A plant that makes aluminium composite panels needs a floor-standing six-axis industrial robot arm, with its gripping tool, to lift panels off a conveyor and lay them on stacks. People do this today. The panels are long, thin and easily marked, so they sag and get scratched. The need is 200 machines a year.

The plant runs the machines in two shifts and its own fitters repair them. They must be able to change a motor while the arm stays standing. The hall is indoors, at 5 to 40 °C, with aluminium chips and dust everywhere. It has a concrete floor, three-phase 400 V and compressed air at 6 bar. A guard hood hangs low over the conveyor, and only the first 200 mm of the panel's near edge lies outside it. If power or air fails, neither arm nor panel may drop.

| Need | Target or limit |
|---|---|
| Load at the tool flange, tool included | 150 kg |
| Reach, swing axis to wrist centre | 3,000 mm |
| Panels | 4.0 to 5.5 m × 1.25 to 1.5 m, up to 45 kg, no manual resetting |
| Height of the panel's upper face | conveyor 1,100 mm; stacks 400 to 1,400 mm |
| Clear height above the panel under the hood | 300 mm |
| Swing | at least ±160° |
| Quarter turn with a panel at full reach | within 3 s |
| Panel edge on the stack | ±3 mm |
| Tool flange | ISO 9409-1-160-6-M10 |
| Floor area | within 1,700 × 1,700 mm |
| Mass, complete | up to 2,600 kg |
| Lift when a motor is changed | up to 40 kg |
| Panel held after power or air fails | 30 s |

The designer's answer:

## A light panel on a long lever

The panel weighs 45 kg at most, but the hood decides how it is held. A frame hung under a vertical flange puts the whole wrist above the panel: 470 mm from flange to bend axis alone, against 300 mm allowed. So the flange looks forward, and a comb reaches under the hood: a 5,000 mm spine across the flange, with nine 1,375 mm tines standing ahead of it. Over the panel it is 244 mm high.

The price is leverage. The panel's centre lies 0.85 m ahead of the flange and the comb's about 0.46 m. The comb's design mass is 80 kg; its pieces add up to 89, which I use for the loads.

Twenty-seven 80 mm suction cups hold 27 × 170 N = 4.6 kN against a weight of 441 N. Their number comes from sag: no cup is more than 615 mm from the next along a row. A 4 m panel leaves two tines bare, and a self-closing valve at each cup shuts those off, but for a bypass of 2 l/min each. Spring plungers with 35 mm of stroke take up the comb's own sag, estimated at 23 mm loaded.

## Where the shoulder stands

The cups hang 243 mm below the flange's axis, so at the conveyor the wrist works at 1,343 mm. A 520 mm riser puts the shoulder at 1,320 mm, and the arm works nearly level. Standing on the floor it would reach 2,959 mm there instead of 2,995. A taller cast base would need a new pattern for each conveyor height; a welded riser needs other legs.

The links are 500 mm forward to the shoulder, 1,020 mm to the elbow, 430 mm up and 1,435 mm to the wrist centre. With 1,415 mm there the reach would end at 2,983 mm, since the shoulder stops at 80°. The 20 mm are in the forearm's tube, where they cost the shoulder about 60 N m. A shoulder further forward would cost it nothing, but change the turret, the largest casting.

## Choices in the arm

| Question | Chosen | Rejected, and why |
|---|---|---|
| Elbow drive | On the elbow | A parallel link keeps 129 kg of motor and reducer low, but saves only 129 × 9.81 × 1.02 = 1.3 kN m and adds joints to maintain |
| Shoulder load | Spring balancer | Bare drive: 10.8 kN m asked, 7.0 rated. A gas cylinder needs recharging |
| Bend and turn motors | In the wrist | Behind the elbow they need nested shafts through the forearm; in the wrist each comes out alone |
| Swing cables | Through the axis | Outside, they must wrap round the turret for 370° |

At full stretch the shoulder is asked 9.81 × (180×0.49 + 200×1.07 + 90×2.22 + 45×2.70 + 89×3.43 + 45×3.83) = 10.8 kN m, from lower arm to panel, with estimated masses. Two nested coil springs pull with about 27 kN on a 297 mm lever: 8.0 kN m. They give no torque with the arm upright, so the drive's worst hold lies in between, at an estimated 6,800 N m.

## Six drives

Three millimetres at the comb's end, 2.5 m from the last axis, is 1.2 mrad. That calls for cycloidal reducers with their own main bearings. The swing axis needs a hollow one, so its motor stands beside the axis and drives through a 116:28 spur stage. Backlash there is 0.24 mm on a 145 mm radius, and 37.3:1 cuts it to 0.04 mrad.

| Axis | Worst static need, N m | Rated / peak, N m | Ratio |
|---|---|---|---|
| Swing | inertia only | 3,920 / 9,800 | 155 |
| Shoulder | 6,800 (estimate) | 7,000 / 17,500 | 236 |
| Elbow | 5,350 | 7,000 / 17,500 | 236 |
| Roll | 1,480 | 1,620 / 4,050 | 145 |
| Bend | 1,480 | 1,620 / 4,050 | 145 |
| Turn | about 150 | 780 / 1,950 | 101 |

Bend: 9.81 × (89×0.93 + 45×1.32 + 45×0.20) = 1,480 N m. Roll meets the same load with the wrist bent square. The roll reducer's bearings see about 4.0 kN m of tilt at rest and bear 5.7. The swing's peak torque adds about as much sideways, 5.7 in all, so the cabinet must limit the accelerations; their values have still to be worked out.

Stretched out, everything that swings has about 4,400 kg m². Peak torque gives 2.2 rad/s², so 105°/s takes 0.8 s and a quarter turn about 1.7 s.

Axes 1 to 3 share one 5.5 kW motor and axes 4 to 6 one 3 kW motor, so two spares cover the arm. Each has a brake. The shoulder's holds 50 × 236 = 11.8 kN m.

## Stopping an axis that turns more than once

The swing covers 370°, so a fixed stop would block it. A dog under the turning housing drags a loose block along a groove in the base until its buffer meets the groove's end. On shoulder and elbow, ribs of the lower arm meet buffers on cast lugs.

## What the pieces are made of

At 200 sets a year, sand casting suits the large hollow links: patterns and core boxes last, and seats, lugs and bosses come with the shape. It asks for draft, mostly 4 mm of stock on machined faces and even feeding. Iron stands where mass does little harm; beyond the elbow every kilogram loads three axes.

| Pieces | Material | Process |
|---|---|---|
| Base, swing housing, turret, lower arm | ductile iron | sand cast, machined |
| Elbow housing, forearm, wrist arm, wrist housing | aluminium A356 | sand cast, machined |
| Riser | mild steel S235 | sawn tube and cut plate, welded |
| Balancer can | mild steel S235 | cold-drawn tube, bosses welded in, honed |
| Springs | spring steel | coiled, ends ground |
| Pins, rod, tool flange | 42CrMo4 | turned |
| Spur gears | 16MnCr5 | hobbed, case-hardened |
| Spine, tines | aluminium 6063-T6 | sawn T-slot profile |
| Gripper hub, plate, hose blocks | aluminium 6061-T6 | turned; cut or sawn, drilled |

The forearm tube sees at most 4.0 kN m / 512 cm³ = 8 MPa at rest, so casting practice sets its 14 mm wall. Twelve M16 hold the elbow's reducer on the lower arm: 12 × 130 kN × 0.15 × 0.095 m = 22 kN m by friction, against a peak of 17.5.

Motors, reducers, bearings, seals, belt, buffers, cups, valves and ejector are bought.

## Cables and hoses

Cables enter at the back of the base and rise through a 106 mm sleeve on the swing axis. The clamps leave 658 mm free, so 185° twists them 281° per metre. From there they run outside, mostly in conduit, where a fitter can reach them. The air hose trails from the floor with slack for the full swing. A 19 mm vacuum main runs along the spine in two zones.

## Putting it together, taking it apart

Anchor the riser. Join reducer, swing housing and turret, lower them onto the base and bolt it down. Then come the swing motor, shoulder drive, lower arm, balancer (closed in a press), elbow, forearm, wrist and the comb on its pinned plate. The cables follow the comb, since one of them ends on it.

Each motor comes out while its reducer stays in place: motor 5 once belt and pulley are off, the others with the gear on their shaft, motor 6 with the wrist bent square. The brake leaves with the motor, so the arm must be propped first. For that the robot needs locks on shoulder and elbow that bear the brakes' 11.8 kN m, and a stand for the comb. With the arm upright, a 3 mm shim under the rod's eye holds the springs and frees the balancer's pin.

## Check against the brief

| Target | Verdict |
|---|---|
| 150 kg | Not shown. With its centre up to 0.37 m ahead of the flange the bend drive bears it: 9.81 × (150×0.84 + 45×0.20) = 1,320 N m. But the shoulder then holds an estimated 6,960 of its 7,000 N m: this must be summed from the pieces' masses over the whole range, and the balancer's springs changed if it comes out higher |
| 3,000 mm reach | Met, with the shoulder at its 80°: 500 + 1,020 × sin 80° + √(430² + 1,435²) = 3,002 mm |
| Panels | Met by calculation; the comb is sized for 50 kg. On a 1.25 m panel the outer cups stand only 20 mm inside the edges. The cups are non-marking; whether chips under them scratch is to be tested |
| Heights | Met; 2,735 mm of reach at the lowest stack |
| 300 mm under the hood | Met: 244, or 267 with sag, which leaves 33 to enter and to lift |
| ±160° | Met: ±185° |
| 3 s | Met by calculation: 1.7 s at peak torque, 2 × √(1.57 / 1.1) = 2.4 s at half of it |
| ±3 mm | Not shown: the reducers' lost motion, the give of arm, comb and cups, and the panel's place on the conveyor have to be summed; then to be tested |
| Tool flange | Met: six M10 on 160 mm, recess 100 mm |
| Floor area | Met: 1,520 × 1,520 mm |
| 2,600 kg | Met: design mass 2,000; the pieces add up to nearer 2,280 |
| 40 kg lift | Met: about 32 with the swing pinion |
| Motor changed, arm standing | Missed: once a brake has left with its motor, nothing holds shoulder or elbow. The locks and the stand have still to be worked out, for any position in which a dead motor leaves the arm |
| Power or air failure | Brakes hold the arm at rest: 11.8 kN m against 7.0 at the shoulder, 20 × 145 = 2.9 against 1.5 at bend and roll. Panel: missed below 5 m, where six bare cups let in 6 × 2 l/min × 0.5 min = 6 l, and hoses and cups hold under 4 l; to be tested with every cup covered. Each outer tine needs a normally closed valve, opened only for panels over 5.1 m, which reach 50 mm past its cups; it costs a core in the tool cable, and the valves' places and wiring have still to be worked out |
| Dust | Sealed joints and conduit. The balancer draws in 0.4 l of air when the arm leans fully forward, and through an open hole the dust would come with it, so its cap has a breather with a sintered filter; to be tested |
| Two shifts, 5 to 40 °C | Open: life and heat of motors and reducers must be worked out for the plant's cycle |
| Concrete floor | Twelve M20 resin anchors; their pull at peak torque is still to be worked out |
| 400 V, 6 bar | Motors and ejector are chosen for them; the cabinet with the drives is not part of this design |

Weak spots, of which I accept only the second:

- Bend and roll hold at 91% of their rating, so a heavier tool must be shorter. Part of that load is estimated, and must be confirmed by weighing.
- Comb and panel have about 290 kg m² about the last axis, which then needs 0.6 s to reach full speed.
- The robot's pieces add up to about 270 kg more than its design mass, so the shoulder's sum must be redone with them.

Another I don't accept as it stands: the stops bear peak torque, not a full-speed impact. The cabinet's safe limits must brake first, and a crushed buffer is renewed. With power gone the swing's brake needs ½ × 4,400 × 1.83² / (50 × 155) = 0.95 rad once it has closed, so I specify these limits as safety-rated: they slow the swing before its last 55°, plus 10.5° for each 0.1 s that the brake takes to close. Whether it grips as hard while slipping, and bears the 7.4 kJ, must still be checked; shoulder and elbow are still to be worked out.

The model that follows has neither the locks and the stand nor the outer tines' valves. Release waits for them, for the sums and tests left open above, for the safe limits of shoulder and elbow, for the checks on the brakes, and for timed holds with a 4 m panel and a 5.5 m one of 45 kg.

design.py (build123d, millimetres) builds the pieces and their assembly, and ends with product, the parts list, where each made piece names the folder of its shop programs. Its other words: bodies: what moves as one, the first standing still; joins: how the copies of a body hold; joints: a tree, each at 0 in the pose drawn; stops: copies that meet at the end of a range; loops: pins that close a linkage; couples: gears, screws, belts and cables; followers: pushed along until they touch; springs: their two ends; order: each copy with the way it comes from, and how far; show: about six seconds of the product at work; stands: false if it is held, hung or bolted down; mounted: what a wall, door or bench holds; pushed: stays until it is moved on; yearly: how many are made in a year; spec: the ratings, loads, sizes and flows of such a product; turn: leaves its place by turning; drives: what moves each axis; tools: tool points with their payload; harnesses: wires and cables with their ends, holds and runs, cut to length. Part 1 of 5:

FILE: design.py
"""Six-axis panel-handling robot, 150 kg at 3000 mm, on its riser, with a vacuum comb gripper."""
import math
from bisect import bisect
from collections import defaultdict, namedtuple
from functools import cache
from itertools import accumulate

from build123d import *


# Machined features. Each lies on a plane whose normal points out of the metal.
Pad = namedtuple("Pad", "name at d inner stock", defaults=(0, 4))  # a faced circle or ring
Land = namedtuple("Land", "name at w h corner stock", defaults=(20, 4))  # a faced rectangle
Rim = namedtuple("Rim", "name at circles width stock", defaults=(40, 4))  # a faced band along an outline
Bore = namedtuple("Bore", "name at d depth cored lead", defaults=(0, 1))  # cored: the hole that is there before
Holes = namedtuple("Holes", "name at spots d depth thread pitch sink reamed", defaults=(0, 0, None, False))  # thread: its length
Round = namedtuple("Round", "outside inside", defaults=((),))  # a turned outline, as (diameter, z) with z rising
Coil = namedtuple("Coil", "wire d coils rear front")  # rear, front: how far its two seats lie ahead of those of the outer spring
Motor = namedtuple("Motor", "name side flange stator brake length pilot circle screw screw_l shaft shaft_l key key_l end_screw cap plug kg")
Reducer = namedtuple("Reducer", "name ratio flange barrel carrier length motor f0 f1 case_circle case_n case_screw case_l out_circle out_angles out_screw out_bite pin kg")  # motor, f0, f1: from the carrier's face to the motor's flange and to both faces of its own

# ---- Shop practice
STOCK = 4  # on machined faces of castings
DRAFT = 1.5
PRINT = 40  # how far a core reaches into the mould
SLIP = 0.04  # off a pilot that is pushed in by hand
PRESS = 0.09  # on a bush or cap that is pressed in
SEAL_OVER, DOWEL_OVER = 0.25, 0.025  # on a seal's rubber jacket; on a p6 pin or a bearing that is pressed in
SPIGOT = 0.02  # off the ground pilots of motors and reducers, whose bores are H7
MILLED = 0.15  # on a milled recess that only leads a link onto its carrier: no gear mesh depends on it, and the axis is mastered afterwards
RUN = 0.06  # off a journal
PILOT = 5  # depth of a centring recess
EDGE_BREAK, COVER_BREAK = 1, 0.5  # chamfers on the open cut edges of castings and thick plate; on those of laser-cut covers
PITCH = {3: 0.5, 4: 0.7, 5: 0.8, 6: 1, 8: 1.25, 10: 1.5, 12: 1.75, 16: 2, 20: 2.5, 24: 3}
CLEAR = {3: 3.4, 4: 4.5, 5: 5.5, 6: 6.6, 8: 9, 10: 11, 12: 13.5, 16: 17.5, 20: 22, 24: 26}
CAP_HEAD = {3: (5.5, 2.5), 4: (7, 3), 5: (8.5, 4), 6: (10, 5), 8: (13, 6), 10: (16, 8), 12: (18, 10), 16: (24, 14), 20: (30, 17)}  # ISO 4762: head, key
LOCK_NUT = {24: 28.7}  # ISO 7040: height with the collar
THIN_NUT = (24, 8, 16)  # ISO 4035 M16x1
HEXAGON = {6: (10, 5.2), 20: (30, 18), 24: (36, 21.5)}  # ISO 4032: across flats, height
WASHER = {10: (10.5, 20, 2), 20: (21, 37, 3), 24: (25, 44, 4)}  # ISO 7089, 300 HV
LOCK_WASHER = (6.4, 11, 0.7)  # DIN 6798, pressed flat and without its teeth
# Cap screws are of class 12.9. They and the rod eye go in with thread locker, plugs and fittings with thread sealant.
TOOLING = 9  # holes by which a casting or plate is screwed to its fixture
OIL_PLUG, DRAIN_PLUG = (10, 1, 8), (18, 1.5, 10)  # DIN 906: thread, pitch, length
BREATHER = (12, 1.5, 10)  # thread, pitch, length
SMALL_PIN, LARGE_PIN = (10, 10), (16, 20)  # locating pins: diameter, length of shank and of head; beside a pilot or a round pin the head is a diamond
MARK_D, MARK_DEPTH = 8, 12  # mastering holes. At zero a gauge pin passes from link to link on axes 1 to 3, and a two-pin gauge bridges axes 4 to 6

# ---- Axes. In every link's frame X points forward, Y up and Z away from the arm's side.
RISER_H = 520
SHOULDER_X, SHOULDER_Y = 500, 800
ARM_L = 1020
ELBOW_RISE = 430
FOREARM_L = 1435
WRIST_L = 470
ARM_LEAN, FOREARM_TILT, WRIST_BEND = 22, 8, 12
SWING_RANGE, ROLL_RANGE, BEND_RANGE, TURN_RANGE = 185, 350, 122.5, 350
ARM_BACK, ARM_FORWARD = 60, 80  # from upright
ELBOW_DOWN, ELBOW_UP = 78, 168  # from square

MAIN_MOTOR = Motor("AC servo motor 400 V 5.5 kW, 21 A, 35 N m rated, 88 peak, up to 4500 rpm, frame 180, with shaft seal, 24 V brake 50 N m, absolute encoder and thermal protector",
                   180, 20, 300, 385, 440, 114.3, 200, 12, 35, 35, 79, 10, 45, 8, 130, ("M40 6", 36), 27)
WRIST_MOTOR = Motor("AC servo motor 400 V 3 kW, 9 A, 14.3 N m rated, 43 peak, up to 4000 rpm, frame 130, with shaft seal, 24 V brake 20 N m, absolute encoder and thermal protector",
                    130, 14, 210, 275, 315, 110, 145, 8, 25, 22, 50, 6, 28, 6, 104, ("M17 6", 20), 13)
SWING_GEAR = Reducer("hollow cycloidal reducer size 400, 37.3:1, 3920 N m, with main bearings and centre pinion",
                     37.3, 485, 420, 350, 160, None, 35, 80, 455, 24, 12, 65, 300, range(10, 360, 20), 16, 25, (150, 0), 105)
SHOULDER_GEAR = Reducer("cycloidal reducer size 700, 236:1, 7000 N m, with main bearings for 15000 N m and input gear",
                        236, 395, 335, 290, 159, 270, 30, 75, 368, 24, 12, 65, 240, [g + k for g in (80, 200, 320) for k in (-36, -18, 0, 18, 36)], 16, 25, (105, 55), 102)
ELBOW_GEAR = SHOULDER_GEAR._replace(out_circle=190, out_angles=range(15, 360, 30))  # the same unit, bolted by its carrier's inner circle
WRIST_GEAR = Reducer("cycloidal reducer size 160, 145:1, 1620 N m, with main bearings for 5700 N m and input gear",
                     145, 238, 196, 165, 104, 170, 22, 47, 218, 16, 10, 45, 130, range(15, 360, 30), 12, 19, (65, 0), 21)
TURN_GEAR = Reducer("cycloidal reducer size 80, 101:1, 780 N m, with main bearings for 2150 N m and input gear",
                    101, 194, 160, 132, 74, 164, 20, 42, 178, 16, 8, 40, 80, range(15, 360, 30), 10, 16, (56, 0), 9.5)
MOTOR_SPIGOT, MOTOR_COLLAR, SOCKET_H = 4.5, 6, 24
# The reducers' maker finishes the input gears to drawing; their teeth are left out
MAIN_INPUT, WRIST_INPUT = (80, 32, 160, 100), (38, 20, 110, 75)  # input gears: hub, stem, reach, end screw's length
MAIN_SEAL, BEND_SEAL, SLEEVE_SEAL = (80, 100, 10), (30, 47, 7), (120, 150, 12)  # DIN 3760
SEAL_DEPTH = 24  # of a main seal's seat under the motor's flange
SEAL_WASHER = (8.7, 14, 1)  # a bonded seal under each main gear's end screw shuts the oil's way through bore and keyway
CORD, CORD_AT, CASE_PILOT = 4, 8, 16  # O-rings on the reducers' barrels, and the bore that they seal in
THIN_CORD = 2  # O-rings under flanges
THIN_SEAT = 0.8 * THIN_CORD

# ---- Riser
RISER_W, RISER_TOP, RISER_OPENING = 1100, 30, 660
RISER_SKIM = 2  # milled off under the base's feet after welding
HATCH_D, HATCH_CIRCLE = 716, 690
TUBE_W, TUBE_WALL, TUBE_R = 140, 5, 12
FOOT_W, FOOT_T, FOOT_AT = 380, 40, 570
ANCHORS = [(130, 130), (130, -10), (-10, 130)]
GUSSET_W, GUSSET_T, GUSSET_NOSE = 130, 15, 15
LEG_AT = (RISER_W - TUBE_W) / 2
LEG_L = RISER_H + RISER_SKIM - RISER_TOP - FOOT_T
BEAM_L = RISER_W - 2 * TUBE_W

# ---- Base
IRON_WALL, BASE_WALL = 10, 11
BASE_R, BASE_H, BASE_PARTING = 365, 278, 10
BASE_FOOT, BASE_FOOT_AT, BASE_FOOT_H = 180, 410, 60
BASE_BOLT = (455, 365)  # eight M24, mirrored about both axes and both diagonals
BASE_PIN_AT = 465
BASE_PAD = (290, 800, 220)  # the flat pads on both sides: width, across both, height
BASE_RIB_AT, BASE_RIB_T = 88, 22
BOX_END, BOX_W, BOX_H = 560, 350, 272
PLATE_W, PLATE_H, PLATE_T, PLATE_Z, PLATE_RIM = 310, 210, 6, 140, 26  # connector plate
SHEET = 3
SWING_Z, DECK_UNDER = 220, 190
GASKET_T, GASKET_SET, SKIRT_W, SKIRT_T = 2, 1.7, 10, 12  # under the connector plate, free and squeezed; the sponge strip under the base's wall
DRAIN_AT, DRAIN_D, DRAIN_RING, DRAIN_Z = -150, 11, 12, 204  # the oil's way through the carrier of reducer 1 and out through a rib
BRACKET_LEG, BRACKET_T, BRACKET_L, BRACKET_Z, BRACKET_SCREWS = 80, 8, 40, 180, (43, 67)  # it holds the harness on axis 1

# ---- Hard stops. They bear the drives' peak torque; from full speed the cabinet's safe limits brake first, and a crushed buffer is renewed.
OVERRUN = 1.5  # degrees from the end of a range to its buffer; on axes 2 and 3 the draft adds one more
# Axis 1 turns more than once round: a dog under the brim drags a greased block along a groove of the base, up to the groove's end.
DRAG_R, DRAG_W, DRAG_DEPTH, DRAG_H, DRAG_PLAY = 309, 60, 50, 70, 3
DRAG_HALF, DOG_HALF = 9, 6  # degrees
DRAG_TRAVEL = SWING_RANGE + OVERRUN - 180 + DRAG_HALF + DOG_HALF
# Axes 2 and 3: a rib across the lower arm meets a buffer square, and the buffer stands against a cast lug.
STOP_R, STOP_W, STOP_Z, STOP_CORNER = 260, 72, -100, 8
SHOULDER_RIB, ELBOW_RIB = 29, 24  # degrees from the arm's centre line to each end of the rib
STOP_BUFFER, DRAG_BUFFER = (70, 60, 12, 24), (48, 50, 10, 18)  # diameter, length, stud and its length
MARK_R = 236

# ---- Swing gear housing
RING_R, RING_T, RING_CIRCLE, RING_N = 400, 22, 756, 24
LID_Z, MOTOR1_Z = 455, 580
MODULE, WHEEL_TEETH, PINION_TEETH, BACKLASH = 2.5, 116, 28, 0.12
WHEEL_Z, WHEEL_W, WHEEL_BORE, WHEEL_CIRCLE, WHEEL_N = 400, 26, 134, 156, 8
NEEDLE, NEEDLE_DEPTH, NEEDLE_LIP, NEEDLE_BOSS = (80, 95, 25), 108, 6, 122  # NK 80/25 carries the pinion's hub, this far under the motor's flange
SLEEVE_D, SLEEVE_BORE, SLEEVE_FLANGE, SLEEVE_CIRCLE, SLEEVE_T = 120, 106, 154, 138, 8
MOTOR1_AT = MODULE * (WHEEL_TEETH + PINION_TEETH) / 2
RING_Z = SWING_Z + SWING_GEAR.f1
TURRET_Y = RING_Z + RING_T

# ---- Turret
DRUM_R, DECK_Y = 368, 488
ARM_FACE = -135  # where both carriers meet the lower arm
CASE_R = 202  # both gear cases
NECK_Z = (-50, 85)
NECK = [(500, 800, 215), (200, 850, 70), (150, 480, 30), (340, 392, 30), (425, 392, 30), (475, 440, -20), (500, 500, 34), (566, 520, -30), (718, 612, 62), (780, 722, -45)]
NECK_KNEE = [(340, 418, 20), (398, 418, 20), (475, 440, -55), (486, 522, 16)]  # the room behind the neck's stepped front, whose wall is thick for the arm's weight and twist
NECK_WINDOWS = [(250, 600, 100), (212, 830, 80)]  # for the core
EARS = [[(-345, 450, 20), *foot, (-280, 795, 90), (-460, 800, 100)] for foot in ([(-20, 450, 20), (-20, 560, 20), (-20, 702, -120)], [(-130, 450, 20)])]  # the far one
SHELF = [(-40, 420, 30), (-40, 470, 30), (-365, 470, 30), (-335, 420, 30)]
SHELF_ROOM = [(-48, 420, 20), (-48, 456, 20), (-355, 456, 20), (-335, 420, 20)]  # front wall and roof are thick, for the near ear's pull
EAR_T, EAR_BOSS = 28, 4
EAR_CROWN, CROWN_SCREW = (24, 112), (12, 16)  # a boss on top of the near ear, and its height over the trunnion; a screw shuts its thread for a lifting eye
SHOULDER_STOPS = [(90 + ARM_BACK + OVERRUN + SHOULDER_RIB, 1), (90 - ARM_FORWARD - OVERRUN - SHOULDER_RIB, -1)]  # where rib and buffer meet, and the way the rib is going
NECK_RIBS, NECK_RIB_T = (225, 315), 18
FEED_POST = 50  # through the neck, from each lug to its riser
MAST_Y = 830  # the upper clamp on axis 1

# ---- Balancer
BALANCER_Z, TRUNNION_X, CRANK_R = -235, -460, 300
EAR_GAP = 160  # from the balancer's axis to each ear
CAN_D, CAN_WALL, CAN_REAR, CAN_FRONT = 250, 6, -385, 425  # cold-drawn tube, honed to H9 once the bosses are welded in
PIN_D, BUSH_D, BUSH_L = 50, 55, 40
BOSS_D, BOSS_L = 80, 32
BOSS_IN = CAN_D / 2 - CAN_WALL + 1  # the bosses stand on a ledge in the wall, outside the bore
THRUST_BUSH, END_PLAY = (30, 65, 2.5), 0.5  # length, flange and its thickness; each flange runs on the shoulder of a trunnion pin, clear of the raw ear
TRUNNION_SEAT, TRUNNION_FLANGE, TRUNNION_CIRCLE, TRUNNION_T = 60, 170, 140, 12
ROD_D, ROD_THREAD, EYE_R, EYE_NECK, EYE_W, EYE_FLOAT = 40, 24, 48, 165, 40, 3
ROD_L, ROD_NOSE, ROD_TAIL = 825, 36, 51
SEAT_T, GUIDE_D, GUIDE_L, GUIDE_T, NOSE_L = 18, 54, 76, 22, 45
GUIDE_RING, WIPER = (2.5, 9.7), (40, 52, 7)  # the seat's ring in the can: thickness, width; the rod's wiper
OUTER_SPRING, INNER_SPRING = Coil(26, 224, 12, 0, 0), Coil(18, 160, 17, 12, 6)  # coiled in opposite hands, ends closed and ground square
MANDREL_D, MANDREL_BORE, MANDREL_L, MANDREL_SEAT = 120, 96, 380, (100, 30)  # it keeps the slender inner spring from buckling
# The rod is free until the arm leans 93 degrees: its forward buffer is met at 82.5, and bears the drive's peak torque by 87.
SPRING_FREE = 825  # together 5.6 kN with the arm upright, 27 kN and 8000 N m at full stretch
SPRINGS = {"Outer spring": OUTER_SPRING, "Inner spring": INNER_SPRING}
SPRING_FRONT = CAN_FRONT - 6
LUG_Z, CRANK_SEAT, CRANK_SEAT_L = (-212, -146), 40, 34

# ---- Lower arm: rows of (x, y0, y1, z0, z1, fullness, parting)
ARM_MID, ARM_WALL = -166, 10
ARM_ROWS = [(x, -half, half, z0, -144, (6, n), ARM_MID) for x, half, z0, n in [
    (-240, 240, -300, 5), (70, 234, -318, 4.7), (210, 187, -345, 3.8), (310, 148, -345, 3.6), (430, 124, -336, 3.6), (560, 114, -324, 3.6),
    (685, 120, -312, 3.6), (840, 160, -300, 4.5), (960, 186, -294, 5.5), (1210, 190, -292, 6)]]
ARM_ENDS = dict(start=(240, "z"), end=(190, "z"))
HUB_FLOOR = ARM_FACE - 40
BOWL_DEPTH = 230  # from the carrier's face to where a bowl's cone ends, beyond the skin
BOWL_WALL = (18, 29)  # at that end and at the floor: each bowl freezes toward the riser on its hub
ARM_WINDOWS = (390, 630)
BEAD_Z, BEAD_D = -304, 310  # round the mouth of the elbow's bowl

# ---- Elbow housing
ELBOW_NECK = [(0, 0, 150), (240, 135, 52), (275, 310, 30), (0, 285, 50)]
ELBOW_NECK_Z, ELBOW_WINDOW = (-50, 80), (70, 262)
ELBOW_STOPS = [(ELBOW_DOWN - 90 + OVERRUN + ELBOW_RIB, 1), (270 - ELBOW_UP - OVERRUN - ELBOW_RIB, -1)]  # one lug serves both ends of the range
ROLL_X, HEAD_R = 360, 134
ELBOW_WALL, HEAD_BLEND = 18, 35  # the neck's sides and front, and its fillet all round the head, where it carries the whole forearm
HEAD_FRONT, HEAD_CHIN = WRIST_GEAR.f1 - STOCK, WRIST_GEAR.f1 + STOCK  # from the forearm's seat to the head's raw face, and to where that fillet ends behind it
ELBOW_PADDING = 8  # inside the gear case, whose wall feeds the dome from the risers on the ring

# ---- Forearm and wrist. The aluminium castings are A356-T6.
ALLOY_WALL = 14
TUBE_END, TUBE_R0, TUBE_R1 = 925, 126, 118
JOINT_D, JOINT_T, JOINT_CIRCLE, JOINT_N, JOINT_PILOT = 296, 22, 276, 20, 236  # a straight driver 22 across passes along the tube
CLAMP_RING = (106, 154, 5)  # steel, under the carrier screws of axes 4 and 5
BEND_Z, CHEEK_Z, CHEEK_R = 108, 304, 150
BELT_C, BELT_ANGLE, BELT_PITCH, BELT_W, PULLEY_TEETH, PULLEY_L = 298, 186, 8, 30, 36, 44.5  # the belt pulls 270 N with the load level, 720 N at peak torque
BELT_L = 896
MOTOR5_Z, BELT_FLOOR, CARTRIDGE_Z = 242, 254, 240
CARTRIDGE_D, CARTRIDGE_FLANGE, CARTRIDGE_CIRCLE = 64, 104, 84
BEARING, BEARING_GAP = (25, 47, 12), 26  # two 6005, the outer one under the belt: it bears 815 N, and lasts 34000 h at 1500 rpm
BEARING_FIT = 0.01  # k5 on the shaft; the standing outer rings slide into an H7 bore
ROOT_ROWS = [(937, -136, 136, -136, 136, 2, 0), (985, -128, 180, -134, 150, 2.4, 0), (1045, -76, 226, -122, 158, 3, 0), (1105, -12, 244, -102, 154, 3.6, 0), (1270, 4, 246, -92, 150, 4, 0)]
YOKE_Z, YOKE_R, YOKE_FLOOR, BARREL_R = 70, 104, 21, 110
FLANGE_D, FLANGE_T, FLANGE_CIRCLE, FLANGE_RECESS = 200, 32, 160, 100  # ISO 9409-1-160-6-M10
TURN_X = WRIST_L - FLANGE_T
MOTOR6_X = TURN_X - TURN_GEAR.motor

# ---- Gripper: T-slot profiles 90 x 90 and 60 x 60 with 10 mm slots
GRID, SLOT, SLOT_LIP, SLOT_W, SLOT_DEPTH = 45, 10, 4, 20, 12.5
HUB_L, CARRY_W, CARRY_H, CARRY_T = 75, 620, 210, 20
CARRY_SCREWS = [(x, y) for x in (-280, -140, 140, 280) for y in (-GRID / 2, GRID / 2)]
SPINE_W, SPINE_L, TINE_W, TINE_L, TINE_PITCH, TINES = 2 * GRID, 5000, 60, 1375, 615, 9
PROFILE_WALL = 2.5
# Each tine is held by two screws on a steel bar in its hollow, and kept square by an angle on its inner side.
# Screws in slot nuts are tightened to 20 N m only (12 kN); the joint then bears 270 N m in its plane, and the comb on edge asks 72.
PRESSURE_BAR = (25, 10, 64)  # it bridges the slot
ANGLE_LEG, ANGLE_T, ANGLE_L = 50, 8, 80
ANGLE_SCREW, CAPTIVE_WASHER = (8, 20), (18, 2)
CUPS_AT = (190, 755, 1320)  # from the tine's root
STEM_D, STEM_SHANK, STEM_DROP, STEM_RISE, STEM_STROKE, CUP_D, CUP_H = 12, 16, 78, 83, 35, 80, 60
STEM_SLEEVE, STEM_BORE, VALVE_L = 70, 6, 24
G12_D, G12_PITCH, G14_D, G14_PITCH, G18_D, G18_PITCH = 20.96, 1.814, 13.16, 1.337, 9.73, 0.907  # ISO 228
# Each zone's vacuum main loses under 0.01 bar at 150 l/min, so the valves of two bare tines shut, and the covered cups get 0.6 bar.
MAIN_D, MAIN_BORE, MAIN_X = 25, 19, 10  # the hose, and how far it lies ahead of the spine's middle
BRANCH_W, BRANCH_H, BRANCH_BACK, BRANCH_FRONT = 44, 35, -41, 19  # its blocks
UNION_L, UNION_BORE, BRANCH_FITTING_L = 36, 15, 20
SPINE_X = HUB_L + CARRY_T + GRID

# ---- Conduit clamps: bore for the conduit, height, screw and its bite
CLAMPS = {"Large clamp": (44.5, 62, 10, 18), "Small clamp": (30.5, 52, 10, 18), "Tool clamp": (16.5, 30, 8, 10)}
CLAMP_W, CLAMP_CONDUIT, CLAMP_HOSE, HOSE_D = 32, 30, -20, 18
SPACERS = {"Short spacer": 60, "Long spacer": 120}
SPACER_D, SPACER_BORE = 30, 14
AXIS_CLAMP = CLAMPS["Small clamp"][1] / 2  # from axis 1 to the foot of the lower clamp that stands on it


# ---- Lofted bodies
def section(x, y0, y1, z0, z1, n, mid, slope, side):
    """The outline across X at x: y0 to y1 wide at height mid, z0 to z1 high. n: 2 an ellipse, 3 full, 6 nearly square; (above, below) if they differ. Both halves lean in from mid by slope, the draft."""
    y, half, edges = (y0 + y1) / 2, (y1 - y0) / 2, []
    for high, power in zip((z1 - mid, z0 - mid), n if isinstance(n, tuple) else (n, n)):
        if abs(high) < 1e-6:
            edges.append(Edge.make_line((x, y1, mid), (x, y0, mid)))
            continue
        lean = min(slope * abs(high), 0.6 * half)
        turns = [k * math.pi / 400 for k in range(401)]
        rise = [abs(math.sin(t)) ** (2 / power) if 0 < k < 400 else 0 for k, t in enumerate(turns)]
        fine = [Vector(x, y + (half - lean * r) * math.copysign(abs(math.cos(t)) ** (2 / power), math.cos(t)), mid + high * r) for t, r in zip(turns, rise)]
        run = [0, *accumulate((b - a).length for a, b in zip(fine, fine[1:]))]
        spots = [(bisect(run, s := run[-1] * k / 12) - 1, s) for k in range(1, 12)]
        points = [fine[0], *(fine[i] + (fine[i + 1] - fine[i]) * ((s - run[i]) / (run[i + 1] - run[i])) for i, s in spots), fine[-1]]
        ways = [Vector(0, -lean, way * high).normalized() * (run[-1] / 12) for way in (1, -1)]
        edges.append(Edge.make_spline(points, ways, parameters=list(range(13)), scale=False))
    return Wire([edges[side < 0], Edge.make_line((x, y0, mid), (x, y1, mid))] if side else edges)


def rounded(s, depth, how):
    """Rows that close the end s over depth: a "dome", a barrel about "y" or "z" (which narrows at its tip, for draft), or "flat" with an edge of that radius."""
    x, y0, y1, z0, z1, n, mid = s
    y, out = (y0 + y1) / 2, []
    for f in (0.12, 0.2, 0.3, 0.4, 0.5, 0.6, 0.7, 0.8, 0.87, 0.93, 0.97, 0.99, 1):
        fy, fz = {"dome": (f, f), "y": (1, f), "z": (f, 1 - (1 - f) ** 4 * 1.3), "flat": (1, 1)}[how]
        edge = abs(depth) * (1 - f) * (how == "flat")
        out.append((x + depth * (1 - math.sqrt(1 - f * f)), y + (y0 - y) * fy + edge, y + (y1 - y) * fy - edge, mid + (z0 - mid) * fz + edge, mid + (z1 - mid) * fz - edge, n, mid))
    return out


def even(rows):
    """Rows at even steps, on curves that pass through the given ones and never overshoot them: a loft through uneven sections bulges."""
    flat = [(*r[:5], *(r[5] if isinstance(r[5], tuple) else (r[5], r[5])), r[6]) for r in rows]
    steps = [math.hypot(b[0] - a[0], max(abs(v - u) for u, v in zip(a[1:5], b[1:5]))) for a, b in zip(flat, flat[1:])]
    rates = [[(v - u) / h for u, v in zip(a, b)] for a, b, h in zip(flat, flat[1:], steps)]
    slopes = [rates[0], *([2 * p * q / (p + q) if p * q > 0 else 0 for p, q in zip(a, b)] for a, b in zip(rates, rates[1:])), rates[-1]]
    out, count = [], min(max(round(sum(steps) / 15), 20), 40)
    for i in range(count):
        s, k = i * sum(steps) / (count - 1), 0
        while k < len(steps) - 1 and s > steps[k]:
            s, k = s - steps[k], k + 1
        t, h = s / steps[k], steps[k]
        r = [(1 + 2 * t) * (1 - t) ** 2 * a + t * (1 - t) ** 2 * h * p + t * t * (3 - 2 * t) * b + t * t * (t - 1) * h * q for a, b, p, q in zip(flat[k], flat[k + 1], slopes[k], slopes[k + 1])]
        out.append((*r[:5], (r[5], r[6]), r[7]))
    return out


def laid(rows, wall, start, end, past):
    rows = [(*r[:5], r[5] if len(r) > 5 else 2.5, r[6] if len(r) > 6 else (r[3] + r[4]) / 2) for r in rows]
    if wall:
        slope = lambda k, i: (rows[min(k + 1, len(rows) - 1)][i] - rows[max(k - 1, 0)][i]) / (rows[min(k + 1, len(rows) - 1)][0] - rows[max(k - 1, 0)][0])
        rows = [(r[0], *(r[i] + wall * math.hypot(1, slope(k, i)) * (1 if i % 2 else -1) for i in range(1, 5)), *r[5:]) for k, r in enumerate(rows)]
    for way, how in ((1, start), (-1, end)):
        first, rest = (rows[0], rows[1:]) if way > 0 else (rows[-1], rows[-2::-1])
        first = (first[0] + way * (wall if how else -past * bool(wall)), *first[1:])
        rows = ((rounded(first, way * max(how[0] - wall, 1), how[1]) if how else [first]) + rest)[::way]
    return even(rows)


def body(rows, wall=0.0, start=None, end=None, side=0, past=1.0, draft=1.5, at=Plane.XY):
    """A smooth solid along X through rows (x, y0, y1, z0, z1, n, mid); n and mid may be left off; mid = z0 (a flat bottom) is for solid bodies with square or dome ends only.
    start, end: (depth, "dome", "y", "z" or "flat") closes that end inside the first or last x, round or with an edge radius, and the next row lies further in than depth; None cuts it square and leaves it open.
    With wall: the room inside, which runs past an open end. side: 1 or -1 gives only what lies above or below mid; a room then reaches 1 past it, so that a half shell is the one less the other. at: where X, Y and Z lie."""
    rows = [(*r[:6], r[6] - side * bool(wall)) for r in laid(rows, wall, start, end, past)]
    near = [(rows[max(k - 1, 0)], rows[min(k + 1, len(rows) - 1)]) for k in range(len(rows))]
    steep = [min(math.hypot(1, max(abs(b[1] - a[1]), abs(b[2] - a[2])) / (b[0] - a[0])), 4) for a, b in near]
    return Solid.make_loft([at * section(*r, math.tan(math.radians(draft)) * s, side) for r, s in zip(rows, steep)])


# ---- Outlines and features
def polar(r, angle, x=0, y=0):
    return x + r * math.cos(math.radians(angle)), y + r * math.sin(math.radians(angle))


def circle_of(d, angles):
    """Spots on a pitch circle: at the angles given, or so many evenly spaced, half a step off the X axis."""
    return [polar(d / 2, a) for a in ([(k + 0.5) * 360 / angles for k in range(angles)] if isinstance(angles, int) else angles)]


def on(plane, x=0, y=0, z=0, flip=False):
    """A plane parallel to the given one through its point x, y, z; flipped, it looks the other way with the same X."""
    return Plane(plane.from_local_coords((x, y, z)), plane.x_dir, -plane.z_dir if flip else plane.z_dir)


def oblong(w, h, r, x=0, y=0):
    return [(x + i * (w / 2 - r), y + j * (h / 2 - r), r) for i, j in ((1, 1), (-1, 1), (-1, -1), (1, -1))]


def wrap(circles, grow=0):
    """A taut line anticlockwise round circles (x, y, r; a negative r is a hollow): for each its centre, radius, and the angles at which the line arrives and leaves."""
    circles = [(x, y, r + grow) for x, y, r in circles]
    leave = [math.degrees(math.atan2(b[1] - a[1], b[0] - a[0]) - math.acos((a[2] - b[2]) / math.dist(a[:2], b[:2]))) for a, b in zip(circles, circles[1:] + circles[:1])]
    return [(x, y, r, leave[k - 1], leave[k - 1] + ((leave[k] - leave[k - 1]) % 360 if r >= 0 else -((leave[k - 1] - leave[k]) % 360))) for k, (x, y, r) in enumerate(circles)]


def outline(circles, grow=0):
    arcs = [[(*polar(r, a, x, y), 0) for a in (a0, (a0 + a1) / 2, a1)] for x, y, r, a0, a1 in wrap(circles, grow)]
    return Face(Wire([edge for a, b in zip(arcs, arcs[1:] + arcs[:1]) for edge in (Edge.make_three_point_arc(*a), Edge.make_line(a[2], b[0]))]))


def slab(circles, z0, z1, parting=None, edge=(0, 0), at=Plane.XY):
    """An outline raised from z0 to z1, drafted away from the parting, with its lower and upper edges rounded."""
    levels = [z0, parting, z1] if parting is not None and z0 < parting < z1 else [z0, z1]
    lean = lambda z: 0 if parting is None else -abs(z - parting) * math.tan(math.radians(DRAFT))
    with BuildPart() as block:
        loft([Pos(0, 0, z) * outline(circles, lean(z)) for z in levels], ruled=True)
        for end, radius in zip((0, -1), edge):
            if radius:
                fillet(block.faces().sort_by(Axis.Z)[end].edges(), radius)
    return at * block.part


def spun(points, at=Plane.XY):
    """A closed outline of (radius, z) or (radius, z, corner radius), revolved about the plane's normal."""
    with BuildPart() as ring:
        with BuildSketch(Plane.XZ) as half:
            with BuildLine():
                Polyline(*[p[:2] for p in points], close=True)
            make_face()
            for r, z, corner in [p for p in points if len(p) == 3]:
                fillet(half.vertices().sort_by_distance((r, z, 0))[0], corner)
        revolve(axis=Axis.Z)
    return at * ring.part


def boss(at, d, height, top=STOCK):
    """A drafted round boss that reaches from `height` under its face to `top` above it."""
    return spun([(0, -height), (d / 2 + (height + top) * math.tan(math.radians(2 * DRAFT)), -height), (d / 2, top), (0, top)], at)


def stepped(z, *steps, lead=1, inside=False):
    """The outline of steps (diameter, length) from z upward, with a lead-in on every outer corner."""
    points, way = [], -1 if inside else 1
    for k, (d, length) in enumerate(steps):
        first, last = (j in (-1, len(steps)) or way * (d - steps[j][0]) > 2 * lead for j in (k - 1, k + 1))
        points += [(d - 2 * way * lead, z), (d, z + lead)] if first else [(d, z)]
        z += length
        points += [(d, z - lead), (d - 2 * way * lead, z)] if last else [(d, z)]
    return points


def half_section(shape):
    inside = shape.inside or [(0, shape.outside[0][1]), (0, shape.outside[-1][1])]
    return Face(Wire.make_polygon([(d / 2, 0, z) for d, z in [*shape.outside, *inside[::-1]]]))


def tapped(name, at, spots, d, thread):
    return Holes(name, at, spots, d, thread + 3 * PITCH[d], thread, PITCH[d])


def cut_of(f):
    """The metal that a machined feature takes away."""
    if isinstance(f, Pad):
        return [spun([(f.inner / 2, 0), (f.d / 2, 0), (f.d / 2, f.stock + 1), (f.inner / 2, f.stock + 1)], f.at)]
    if isinstance(f, Land):
        return [slab(oblong(f.w, f.h, f.corner), 0, f.stock + 1, at=f.at)]
    if isinstance(f, Rim):
        return [slab([(x, y, r + f.width / 2) for x, y, r in f.circles], 0, f.stock + 1, at=f.at)]
    if isinstance(f, Bore):
        mouth = [(f.d / 2, -f.lead), (f.d / 2 + f.lead, 0)] if f.lead else [(f.d / 2, 0)]
        return [spun([(0, -f.depth), (f.d / 2, -f.depth), *mouth, (0, 0)], f.at)]
    r, tip = (f.d - f.pitch) / 2, 118 if f.depth > 10 * f.d else 140
    side = [(0, -f.depth - r / math.tan(math.radians(tip / 2))), (r, -f.depth)]
    if f.thread >= f.depth:
        side = [(0, -f.depth), (f.d / 2, -f.depth)]
    elif f.thread:
        side += [(r, -f.thread), (f.d / 2, -f.thread)]
    side += [(f.d / 2, -f.sink[1]), (f.sink[0] / 2, -f.sink[1]), (f.sink[0] / 2, 0)] if f.sink else [(f.d / 2, 0)]
    hole = spun([*side, (0, 0)])
    return [f.at.location * Pos(x, y) * hole for x, y in f.spots]


def machine(*set_ups):
    """Cuts machined features from the part that is being built: faces and bores one by one, then all holes."""
    features = [f for set_up in set_ups for f in set_up]
    for f in features:
        if not isinstance(f, Holes):
            add(cut_of(f), mode=Mode.SUBTRACT)
    if holes := [hole for f in features if isinstance(f, Holes) for hole in cut_of(f)]:
        add(holes, mode=Mode.SUBTRACT)


def rim_of(part, f):
    """The outer edge of the face that a machined feature leaves."""
    rims = [face.outer_wire() for face in part.faces().filter_by(f.at) if f.at.contains(face.center(), 0.01)]
    return min(rims, key=lambda rim: (rim.bounding_box().center() - f.at.origin).length)


def break_edges(casting, names, *set_ups):
    """Chamfers the rims of the machined faces that are named."""
    chamfer([edge for set_up in set_ups for f in set_up if f.name in names for edge in rim_of(casting.part, f).edges()], EDGE_BREAK)


def blend(part, radius, *shapes):
    """Adds shapes to a casting, each with a fillet along the line where they meet."""
    for shape in shapes:
        before = part.part
        add(shape)
        fillet(new_edges(before, shape, combined=part.part), radius)


def sealed_bore(name, at, d, depth, cored):
    """A bore with a seat round its mouth, where the flange that covers it squeezes an O-ring."""
    return [Bore("O-ring seat", at, d + 2.6 * THIN_CORD, THIN_SEAT, cored, 0), Bore(name, on(at, z=-THIN_SEAT), d, depth - THIN_SEAT, cored, 0.4)]


def pin_holes(name, at, spots, pin=SMALL_PIN, depth=None):
    return Holes(name, at, spots, pin[0], depth or pin[1] + 2, reamed=True)


def zero_mark(at, depth=MARK_DEPTH):
    return Holes("mastering hole", at, CENTRE, MARK_D, depth, reamed=True)


def earth_seat(at):
    """A spot that is faced and left bare for a ring terminal, and its thread"""
    return Pad("earth seat", at, 40, 0, 2), tapped("earth screw", at, CENTRE, 6, 14)


def radial(r, z, angle):
    return Plane((*polar(r, angle), z), (0, 0, 1), (*polar(1, angle), 0))


def beside(angle, r, aside):
    """The point that lies so far anticlockwise of a radial line, square to it."""
    return polar(aside, angle + 90, *polar(r, angle))


def sector(r, width, half, corner, longer=0):
    """A piece of a ring, `half` degrees to each side of the X axis, whose ends may run on straight."""
    end = [(*beside(half, r + side * (width / 2 - corner), longer - corner), corner) for side in (1, -1)]
    return [(0, 0, r + width / 2), *end, (0, 0, width / 2 - r), *[(x, -y, c) for x, y, c in end[::-1]]]


def stop_face(angle, side, back):
    """The inner and the outer corner of a face that lies `back` behind the radial line where rib and buffer meet."""
    return [(*beside(angle, STOP_R + k * (STOP_W / 2 - STOP_CORNER), side * (back + STOP_CORNER)), STOP_CORNER) for k in (-1, 1)]


def stop_lug(circles, at=Plane.XY):
    return slab(circles, STOP_Z - STOP_W / 2 - 2, -30, 0, (4, 0), at)


def buffer_seat(angle, side, x=0, y=0):
    """On the drafted flank of a lug."""
    lean = math.tan(math.radians(DRAFT))
    u, v = beside(angle, STOP_R, side * (STOP_BUFFER[1] - STOP_Z * lean))
    return Plane((x + u, y + v, STOP_Z), (*polar(1, angle), 0), (*polar(-side, angle + 90), -lean))


def buffer_threads(seats, buffer=STOP_BUFFER):
    return [tapped("buffer's stud", at, CENTRE, buffer[2], buffer[3] + 3) for at in seats]


def mark_ear(at):
    """On a gear case, behind the middle of the lower arm's rib when the axis is at zero."""
    return slab([(MARK_R + 6, -20, 8), (MARK_R + 6, 20, 8), (CASE_R - 16, 32, 6), (CASE_R - 16, -32, 6)], -54, 6, 0, at=at)


def case_seat(gear, at, d):
    """What a housing has for a reducer's case. at: the carrier's face, looking toward the motor."""
    face = on(at, z=gear.f1, flip=True)
    return [Pad("reducer face", face, d, gear.barrel - 4 * STOCK),
            Bore("reducer pilot", face, gear.barrel, CASE_PILOT + 2, gear.barrel - 3 * STOCK),
            tapped("reducer screws", face, circle_of(gear.case_circle, gear.case_n), gear.case_screw, gear.case_l - gear.f1 + gear.f0 + 4)]


def carrier_seat(gear, at, d, relief, floor):
    """What a link has for a reducer's carrier."""
    return [Pad("hub rim", on(at, z=PILOT), d, relief - 2 * STOCK),
            Bore("carrier recess", on(at, z=PILOT), gear.carrier + MILLED, PILOT, relief - 2 * STOCK),
            Holes("carrier screws", at, circle_of(gear.out_circle, gear.out_angles), CLEAR[gear.out_screw], floor + STOCK + 1), pin_holes("carrier pin", at, [gear.pin])]


def motor_pad(motor, at, height):
    return slab(oblong(motor.side + 2, motor.side + 2, 22), -height, STOCK, -height, at=at)


def motor_screws(motor, at):
    return tapped("motor screws", at, circle_of(motor.circle, 4), motor.screw, motor.screw_l - motor.flange + 3)


def main_motor_seat(at):
    return [Land("motor face", at, MAIN_MOTOR.side + 16, MAIN_MOTOR.side + 16),
            Bore("motor pilot", at, MAIN_MOTOR.pilot, PILOT, 74),
            Bore("seal seat", on(at, z=-PILOT), MAIN_SEAL[1], SEAL_DEPTH - PILOT, 74),
            Bore("way for the input gear", on(at, z=-SEAL_DEPTH), 88, 14, 74, 0),
            motor_screws(MAIN_MOTOR, at)]


def weep_hole(at):
    """Under a level motor: what passes the input seal runs out here, ahead of the motor's own seal"""
    return Holes("weep hole", Plane(at.location * radial(MAIN_MOTOR.side / 2 + 3, -MOTOR_SPIGOT, 270).location), CENTRE, 5, 45)


def oil_holes(at, spots, depth, plug=OIL_PLUG):
    d, pitch, length = plug
    return Holes("oil plugs", at, spots, d, depth, length + 3, pitch)


def gear_room(gear, at, padding=0):
    """The cored room behind a main reducer, with its way for the input gear. padding: what is added to its wall."""
    r, face = gear.barrel / 2 - STOCK, gear.motor
    return spun([(0, gear.f1 - 40), (r - 2, gear.f1 - 40), (r, gear.f1 - STOCK - 1), (r, gear.f1 + CASE_PILOT - STOCK), (r + 7, gear.f1 + CASE_PILOT + 3), (r + 7, gear.f1 + 36),
                 (r + 22 - padding, gear.f1 + 50, 10), (r + 18 - padding, face - 60, 24), (126, face - 24, 8), (112, face - 30), (76, face - 30), (70, face - 36), (39, face - 36), (39, face + STOCK + 1), (37, face + 40), (0, face + 40)], at)


def gear_case(gear, at, r):
    face = gear.motor
    return spun([(0, gear.f1 - STOCK), (r - 2, gear.f1 - STOCK), (r, -ARM_FACE), (r - 8, face - 50, 30), (146, face - 8, 14), (0, face - 8)], at)


def tooth_outline(teeth):
    """Involute teeth, 20 degrees, the first on the X axis."""
    pitch_r = MODULE * teeth / 2
    base_r, root_r, tip_r = pitch_r * math.cos(math.radians(20)), pitch_r - 1.25 * MODULE, pitch_r + MODULE
    involute = lambda r: math.tan(math.acos(min(base_r / r, 1))) - math.acos(min(base_r / r, 1))
    half = lambda r: math.degrees((math.pi * MODULE / 2 - BACKLASH) / (2 * pitch_r) + involute(pitch_r) - involute(r))
    radii, step, edges = [root_r + (tip_r - root_r) * k / 5 for k in range(6)], 360 / teeth, []
    for k in range(teeth):
        rise, fall = ([Vector(*polar(r, k * step + side * half(r))) for r in radii[::-side]] for side in (-1, 1))
        edges += [Edge.make_spline(rise), Edge.make_line(rise[-1], fall[0]), Edge.make_spline(fall), Edge.make_line(fall[-1], (*polar(root_r, (k + 1) * step - half(root_r)), 0))]
    return Face(Wire(edges))


XY = Plane.XY
UP = (Align.CENTER, Align.CENTER, Align.MIN)
DOWN = (Align.CENTER, Align.CENTER, Align.MAX)
CENTRE = [(0, 0)]
QUARTERS = [Rot(0, 0, a) for a in range(0, 360, 90)]
UPWARD = Plane((0, 0, 0), (1, 0, 0), (0, 1, 0))  # in a link's frame
BACKWARD = Plane((0, 0, 0), (0, 1, 0), (-1, 0, 0))


# ---- Riser: MAG-welded square tube
BASE_BOLTS = [(i * x, j * y) for x, y in (BASE_BOLT, BASE_BOLT[::-1]) for i in (1, -1) for j in (1, -1)]
BASE_PINS = [(BASE_PIN_AT, BASE_PIN_AT), (-BASE_PIN_AT, -BASE_PIN_AT)]
RISER_TOP_HOLES = [Holes("base bolts", on(XY, z=RISER_TOP), BASE_BOLTS, 24, RISER_TOP, RISER_TOP, PITCH[24]),
                   pin_holes("base pins", on(XY, z=RISER_TOP), BASE_PINS, LARGE_PIN, RISER_TOP + 2)]
HATCH_THREADS = Holes("hatch screws", on(XY, z=RISER_TOP), circle_of(HATCH_CIRCLE, 8), 10, RISER_TOP, RISER_TOP, PITCH[10])
RISER_LANDS = [Land("seat of a foot", on(XY, i * BASE_FOOT_AT, j * BASE_FOOT_AT, RISER_TOP - RISER_SKIM), BASE_FOOT + 10, BASE_FOOT + 10, stock=RISER_SKIM) for i in (1, -1) for j in (1, -1)]
RISER_EARTH = on(XY, -500, 230, RISER_TOP - RISER_SKIM)
RISER_TOP_OUTLINE, FOOT_OUTLINE = oblong(RISER_W, RISER_W, TUBE_R), oblong(FOOT_W, FOOT_W, 15)
GUSSET_OUTLINE = [(0, 0), (GUSSET_W, 0), (GUSSET_W, GUSSET_NOSE), (GUSSET_NOSE, GUSSET_W), (0, GUSSET_W)]
FOOT_HOLES = [Holes("anchors", on(XY, z=FOOT_T), ANCHORS, CLEAR[20], FOOT_T + 1),
              Holes("tooling holes", on(XY, LEG_AT - FOOT_AT, LEG_AT - FOOT_AT, FOOT_T), circle_of(120, (45, 225)), TOOLING, FOOT_T + 1)]  # inside the leg, which they drain
LEG_VENT = [Holes("vent", on(Plane.YZ, 0, LEG_L / 2, TUBE_W / 2), CENTRE, 6, TUBE_WALL + 1)]
BEAM_VENT = [Holes("vent", on(Plane.YZ, 0, BEAM_L / 2, TUBE_W / 2), CENTRE, 6, TUBE_WALL + 1)]


def square_tube(length, vent):
    with BuildPart() as tube:
        with BuildSketch():
            RectangleRounded(TUBE_W, TUBE_W, TUBE_R)
            RectangleRounded(TUBE_W - 2 * TUBE_WALL, TUBE_W - 2 * TUBE_WALL, TUBE_R - TUBE_WALL, mode=Mode.SUBTRACT)
        extrude(amount=length)
        machine(vent)
    return tube.part


def make_riser_leg():
    return square_tube(LEG_L, LEG_VENT)


def make_riser_beam():
    return square_tube(BEAM_L, BEAM_VENT)


def make_riser_top():
    with BuildPart() as top:
        extrude(outline(RISER_TOP_OUTLINE), RISER_TOP)
        chamfer(top.edges().filter_by(XY), EDGE_BREAK)
        Cylinder(RISER_OPENING / 2, RISER_TOP, align=UP, mode=Mode.SUBTRACT)
        machine(RISER_LANDS, RISER_TOP_HOLES, [HATCH_THREADS], earth_seat(RISER_EARTH))
    return top.part


def make_riser_hatch():
    with BuildPart() as hatch:
        with BuildSketch():
            Circle(HATCH_D / 2)
            with Locations(*HATCH_THREADS.spots):
                Circle(CLEAR[10] / 2, mode=Mode.SUBTRACT)
        extrude(amount=SHEET)
    return hatch.part


def make_riser_foot():
    with BuildPart() as foot:
        extrude(outline(FOOT_OUTLINE), FOOT_T)
        chamfer(foot.edges().group_by(Axis.Z)[-1], EDGE_BREAK)
        machine(FOOT_HOLES)
    return foot.part


def make_riser_gusset():
    with BuildPart() as gusset:
        with BuildSketch():
            Polygon(*GUSSET_OUTLINE, align=None)
        extrude(amount=GUSSET_T)
    return gusset.part


# ---- Base: a bell on four ribbed feet, with the connector box cast on behind
SWING_SEAT = on(XY, z=SWING_Z)
BOX_FACE = Plane((BOX_END, 0, PLATE_Z), (0, 1, 0), (1, 0, 0))
BOX_WINDOW = oblong(PLATE_W - 2 * PLATE_RIM, PLATE_H - 2 * PLATE_RIM, 14)
BRACKET = Plane((-CLAMP_CONDUIT + BRACKET_L / 2, AXIS_CLAMP, BRACKET_Z), (0, 1, 0), (-1, 0, 0))
BRACKET_SEAT = Plane((-CLAMP_CONDUIT, AXIS_CLAMP, BRACKET_Z), (0, 1, 0), (0, 0, -1))
BRACKET_THREADS = tapped("bracket screws", BRACKET_SEAT, [(x, 0) for x in BRACKET_SCREWS], 8, 15)
SWING_MARK = (RING_R - 12, 0)
DRAG_GROOVE = sector(DRAG_R, DRAG_W, DRAG_TRAVEL + DRAG_HALF, 6, DRAG_BUFFER[1] + 1)
BASE_DRAIN = oil_holes(radial(BASE_R - 6, DRAIN_Z, 180), CENTRE, BASE_R + DRAIN_AT + 2, DRAIN_PLUG)
BASE_FRONT = [BASE_DRAIN, Holes("drain of the well", radial(BASE_R - 6, SWING_Z + 4, 180), CENTRE, DRAIN_D, 116)]
PLATE_SCREWS = [(i * (PLATE_W / 2 - 12), j * (PLATE_H / 2 - 12)) for i in (-1, 0, 1) for j in (-1, 1)]
DECK_EARTH, FOOT_EARTH = on(XY, *polar(168, -20), DECK_UNDER, flip=True), on(XY, -BASE_PIN_AT, BASE_PIN_AT, BASE_FOOT_H)
BASE_TOOLING = [oil_holes(on(XY, z=SWING_Z - 2), circle_of(450, 4), 22)]  # plugged after machining
BASE_UNDERSIDE = [*[Land("foot", on(XY, i * BASE_FOOT_AT, j * BASE_FOOT_AT, flip=True), BASE_FOOT + 10, BASE_FOOT + 10) for i in (1, -1) for j in (1, -1)],
                  Pad("seat of the carrier screws", on(XY, z=DECK_UNDER, flip=True), 366, 240), earth_seat(DECK_EARTH)[1],
                  Pad("bracket boss", on(BRACKET_SEAT, sum(BRACKET_SCREWS) / 2), 60), BRACKET_THREADS]
BASE_TOP = [*carrier_seat(SWING_GEAR, SWING_SEAT, 400, 120, SWING_Z - DECK_UNDER),
            *sealed_bore("seal seat", SWING_SEAT, SLEEVE_SEAL[1], SLEEVE_SEAL[2] + THIN_CORD, 124),
            *[Pad("washer seat", on(XY, x, y, BASE_FOOT_H), 52, 0, 2) for x, y in BASE_BOLTS], *earth_seat(FOOT_EARTH),
            Holes("base bolts", on(XY, z=BASE_FOOT_H), BASE_BOLTS, CLEAR[24], BASE_FOOT_H + 1),
            pin_holes("base pins", on(XY, z=BASE_FOOT_H + 2), BASE_PINS, LARGE_PIN, BASE_FOOT_H + 4), zero_mark(on(XY, *SWING_MARK, BOX_H)),
            sealed_bore("oil port", on(SWING_SEAT, DRAIN_AT), DRAIN_RING, 0, 0)[0], Holes("oil port", on(SWING_SEAT, DRAIN_AT), CENTRE, DRAIN_D, SWING_Z - DRAIN_Z)]
BASE_BACK = [Land("seat of the connector plate", BOX_FACE, PLATE_W + 24, PLATE_H + 24), tapped("plate screws", BOX_FACE, PLATE_SCREWS, 6, 12)]
BASE_EDGES = ("foot", "seat of the connector plate")


@cache
def base_pattern():
    with BuildPart() as base:
        add(spun([(0, BASE_PARTING), (BASE_R, BASE_PARTING), (BASE_R - 9, BASE_H, 16), (0, BASE_H)]))
        blend(base, 8, slab(oblong(*BASE_PAD[:2], 24), BASE_PARTING, BASE_PAD[2], BASE_PARTING, (0, 14)))
        blend(base, 10, slab(oblong(2 * (BOX_END - 2 - 400), BOX_W, 16, 400), BASE_PARTING, BOX_H, BASE_PARTING, (0, 14)))
        add(slab(oblong(PLATE_W + 4, PLATE_H + 4, 12), -16, STOCK, at=BOX_FACE))
        foot = slab(oblong(BASE_FOOT, BASE_FOOT, 26, BASE_FOOT_AT, BASE_FOOT_AT), -STOCK, BASE_FOOT_H + 2, BASE_PARTING, (0, 8))
        web = Rot(0, 0, 45) * slab(oblong(260, 2 * BASE_RIB_AT, 10, 440), BASE_PARTING, 32, BASE_PARTING)
        ribs = [Rot(0, 0, 45) * Pos(0, side * BASE_RIB_AT) * base_rib() for side in (1, -1)]
        for shape in (foot, web, *ribs):
            add([turn * shape for turn in QUARTERS])
        add(spun([(0, 198), (62, 198), (64, SWING_Z + PILOT + STOCK), (192, SWING_Z + PILOT + STOCK), (195, SWING_Z - 2, 3), (256, SWING_Z - 2, 10), (262, BASE_H + 1), (0, BASE_H + 1)]), mode=Mode.SUBTRACT)
        add(slab(DRAG_GROOVE, BASE_H - DRAG_DEPTH, BASE_H + 1, BASE_H + 1), mode=Mode.SUBTRACT)
    return base.part


def base_rib():
    with BuildPart() as rib:
        add(slab(oblong(270, BASE_RIB_T + 6, 6, 445), BASE_PARTING, 190, BASE_PARTING))
        split(bisect_by=Plane((340, 0, 165), z_dir=(0.5, 0, 1)), keep=Keep.BOTTOM)
    return rib.part

@cache
def base_core():
    with BuildPart() as room:
        add(spun([(0, -PRINT), (BASE_R - BASE_WALL - 2, -PRINT), (BASE_R - BASE_WALL, BASE_PARTING), (BASE_R - BASE_WALL - 9, BASE_H - 16, 8), (0, BASE_H - 16)]))
        add(slab(oblong(BASE_PAD[0] - 2 * BASE_WALL, BASE_PAD[1] - 2 * BASE_WALL, 16), -PRINT, BASE_PAD[2] - BASE_WALL, BASE_PARTING, (0, 6)))
        add(slab(oblong(2 * (BOX_END - 18 - 400), BOX_W - 2 * BASE_WALL, 16, 400), -PRINT, BOX_H - BASE_WALL, BASE_PARTING, (0, 6)))
        add(spun([(0, 198), (120, 198, 4), (126, DECK_UNDER - STOCK), (172, DECK_UNDER - STOCK), (200, 200, 10), (272, 200, 16), (279, BASE_H), (0, BASE_H)]), mode=Mode.SUBTRACT)
        add(slab([(x, 0, 14) for x in BRACKET_SCREWS], -30, STOCK, -30, at=BRACKET_SEAT), mode=Mode.SUBTRACT)
        add(slab(sector(DRAG_R, DRAG_W + 24, DRAG_TRAVEL + DRAG_HALF, 6, DRAG_BUFFER[1] + 22), BASE_H - DRAG_DEPTH - BASE_WALL, BASE_H), mode=Mode.SUBTRACT)
        add(slab([(DRAIN_AT, 0, 18), (-BASE_R, 0, 18)], DECK_UNDER - STOCK + 1, BASE_H, edge=(6, 0)), mode=Mode.SUBTRACT)
        add(boss(on(XY, *SWING_MARK, BOX_H - 20, flip=True), 20, 20, 0), mode=Mode.SUBTRACT)
        add(slab(BOX_WINDOW, -32, 20, at=BOX_FACE))
    return room.part


def make_base():
    with BuildPart() as base:
        add(base_pattern())
        add(base_core(), mode=Mode.SUBTRACT)
        machine(BASE_TOOLING, BASE_UNDERSIDE, BASE_TOP, BASE_BACK)
        machine(BASE_FRONT)
        break_edges(base, BASE_EDGES, BASE_UNDERSIDE, BASE_TOP, BASE_BACK)
    return base.part


DRAG_OUTLINE = sector(DRAG_R, DRAG_W - 2 * DRAG_PLAY, DRAG_HALF - 1, 3, DRAG_R * math.radians(1))
DRAG_SEATS = [Plane((*beside(side * (DRAG_HALF - 1), DRAG_R - 2, side * DRAG_R * math.radians(1)), DRAG_DEPTH / 2), (0, 0, 1), (*polar(1, side * (DRAG_HALF + 89)), 0)) for side in (1, -1)]
BRACKET_CLAMP = Plane((0, BRACKET_LEG / 2, BRACKET_L / 2), (0, 1, 0), (-1, 0, 0))
BRACKET_HOLES = [Holes("screws", Plane.XZ, [(x, BRACKET_L / 2) for x in BRACKET_SCREWS], CLEAR[8], BRACKET_T + 1), Holes("clamp screw", BRACKET_CLAMP, CENTRE, 10, BRACKET_T, BRACKET_T, PITCH[10])]


def make_drag_block():
    with BuildPart() as block:
        extrude(outline(DRAG_OUTLINE), DRAG_H)
        machine(buffer_threads(DRAG_SEATS, DRAG_BUFFER))
    return block.part


def make_clamp_bracket():
    with BuildPart() as bracket:
        with BuildSketch():
            Rectangle(BRACKET_LEG, BRACKET_T, align=Align.MIN)
            Rectangle(BRACKET_T, BRACKET_LEG, align=Align.MIN)
        extrude(amount=BRACKET_L)
        machine(BRACKET_HOLES)
    return bracket.part


# ---- Swing gear housing: the hat over reducer 1, on whose brim the turret stands
MOTOR1_SEAT = Plane((0, MOTOR1_AT, MOTOR1_Z), (-1, 0, 0), (0, 0, 1))
SLEEVE_SEAT = on(XY, z=MOTOR1_Z)
TOWER = [(0, 0, 84), *oblong(192, 192, 24, 0, MOTOR1_AT)[3:], *oblong(192, 192, 24, 0, MOTOR1_AT)[:3]]
SWING_TOOLING = [Holes("tooling holes", on(XY, z=TURRET_Y - 3), circle_of(600, 4), TOOLING, 20)]
SWING_OIL = oil_holes(on(Plane.XZ, 0, 518, -MOTOR1_AT - 95, flip=True), [(50, 12), (0, -12)], 50)._replace(thread=15)  # level; filling, drilled on through the needle bearing's boss to let its air out and the oil in
SWING_VENT = oil_holes(on(SLEEVE_SEAT, 66, 66), CENTRE, 38, BREATHER)._replace(name="breather")  # in the tower's roof, 30 above the hot oil
TURRET_PINS = circle_of(RING_CIRCLE, (90, 270))
NEEDLE_SEAT = [Bore("way for the bearing", on(MOTOR1_SEAT, z=-SEAL_DEPTH), NEEDLE[1] + 1.5, NEEDLE_DEPTH - NEEDLE[2] - SEAL_DEPTH - 1, 74, 0),
               Bore("bearing seat", on(MOTOR1_SEAT, z=NEEDLE[2] + 1 - NEEDLE_DEPTH), NEEDLE[1], NEEDLE[2] + 1, 74, 0),
               Bore("way for the pinion", on(MOTOR1_SEAT, z=-NEEDLE_DEPTH), 88, NEEDLE_LIP + 1, 74, 0)]
SWING_UNDERSIDE = [*case_seat(SWING_GEAR, SWING_SEAT, 510), Pad("seat of the turret screws", on(XY, z=RING_Z, flip=True), 2 * RING_R + 10, 700)]
SWING_TOP = [Pad("turret seat", on(XY, z=TURRET_Y), 2 * RING_R + 10, 690),
             Land("tower top", on(XY, 0, 20, MOTOR1_Z), 210, 220), *[f for f in main_motor_seat(MOTOR1_SEAT) if f.name != "way for the input gear"], *NEEDLE_SEAT,
             *sealed_bore("sleeve seat", SLEEVE_SEAT, SLEEVE_D, 38, 108),
             tapped("sleeve screws", SLEEVE_SEAT, circle_of(SLEEVE_CIRCLE, 4), 6, 14), SWING_VENT,
             Holes("turret screws", on(XY, z=TURRET_Y), circle_of(RING_CIRCLE, RING_N), CLEAR[16], RING_T + 1),
             pin_holes("turret pins", on(XY, z=TURRET_Y), TURRET_PINS, LARGE_PIN, RING_T + 2), zero_mark(on(XY, *SWING_MARK, TURRET_Y), RING_T + 2)]
SWING_EDGES = ("turret seat", "seat of the turret screws", "tower top")


@cache
def swing_housing_pattern():
    low = RING_Z - STOCK
    with BuildPart() as hat:
        add(spun([(0, low), (248, low), (254, RING_Z + 3, 3), (352, RING_Z + 3, 3), (358, low), (RING_R - 1, low), (RING_R, RING_Z + 3), (RING_R - 1, TURRET_Y + STOCK), (354, TURRET_Y + STOCK),
                  (348, TURRET_Y - 3, 3), (256, TURRET_Y - 3, 10), (246, 340, 8), (226, 350, 10), (222, LID_Z + IRON_WALL, 20), (0, LID_Z + IRON_WALL)]))
        blend(hat, 10, slab([(x, y, r + 4) for x, y, r in TOWER], RING_Z + 10, MOTOR1_Z + STOCK, RING_Z + 10))
        blend(hat, 3, Rot(0, 0, 180) * slab(sector(DRAG_R, DRAG_W - 2 * DRAG_PLAY, DOG_HALF - 1, 4, DRAG_R * math.radians(1)), BASE_H + 3, RING_Z + 6, RING_Z + 6))
    return hat.part


def swing_housing_core():
    r = SWING_GEAR.barrel / 2 - STOCK
    with BuildPart() as core:
        add(slab([(x, y, r - 7) for x, y, r in TOWER], TURRET_Y + 4, MOTOR1_Z - 36, TURRET_Y + 4, (8, 8)))
        add(spun([(0, RING_Z), (250, RING_Z), (246, 340), (226, 350), (224, 372), (0, 372)]), mode=Mode.SUBTRACT)
        add(spun([(0, RING_Z - PRINT), (r - 2, RING_Z - PRINT), (r, RING_Z + CASE_PILOT - STOCK), (r + 8, RING_Z + CASE_PILOT + STOCK), (r + 6, LID_Z, 10), (0, LID_Z)]))
        add(boss(on(SLEEVE_SEAT, z=30), 108, 72, 0))
        end = -NEEDLE_DEPTH - NEEDLE_LIP
        add(spun([(0, end), (NEEDLE_BOSS / 2 - 3, end, 4), (NEEDLE_BOSS / 2, 0), (0, 0)], MOTOR1_SEAT), mode=Mode.SUBTRACT)
        add(spun([(0, end - 6), (41, end - 6), (39, 30), (0, 30)], MOTOR1_SEAT))
    return core.part
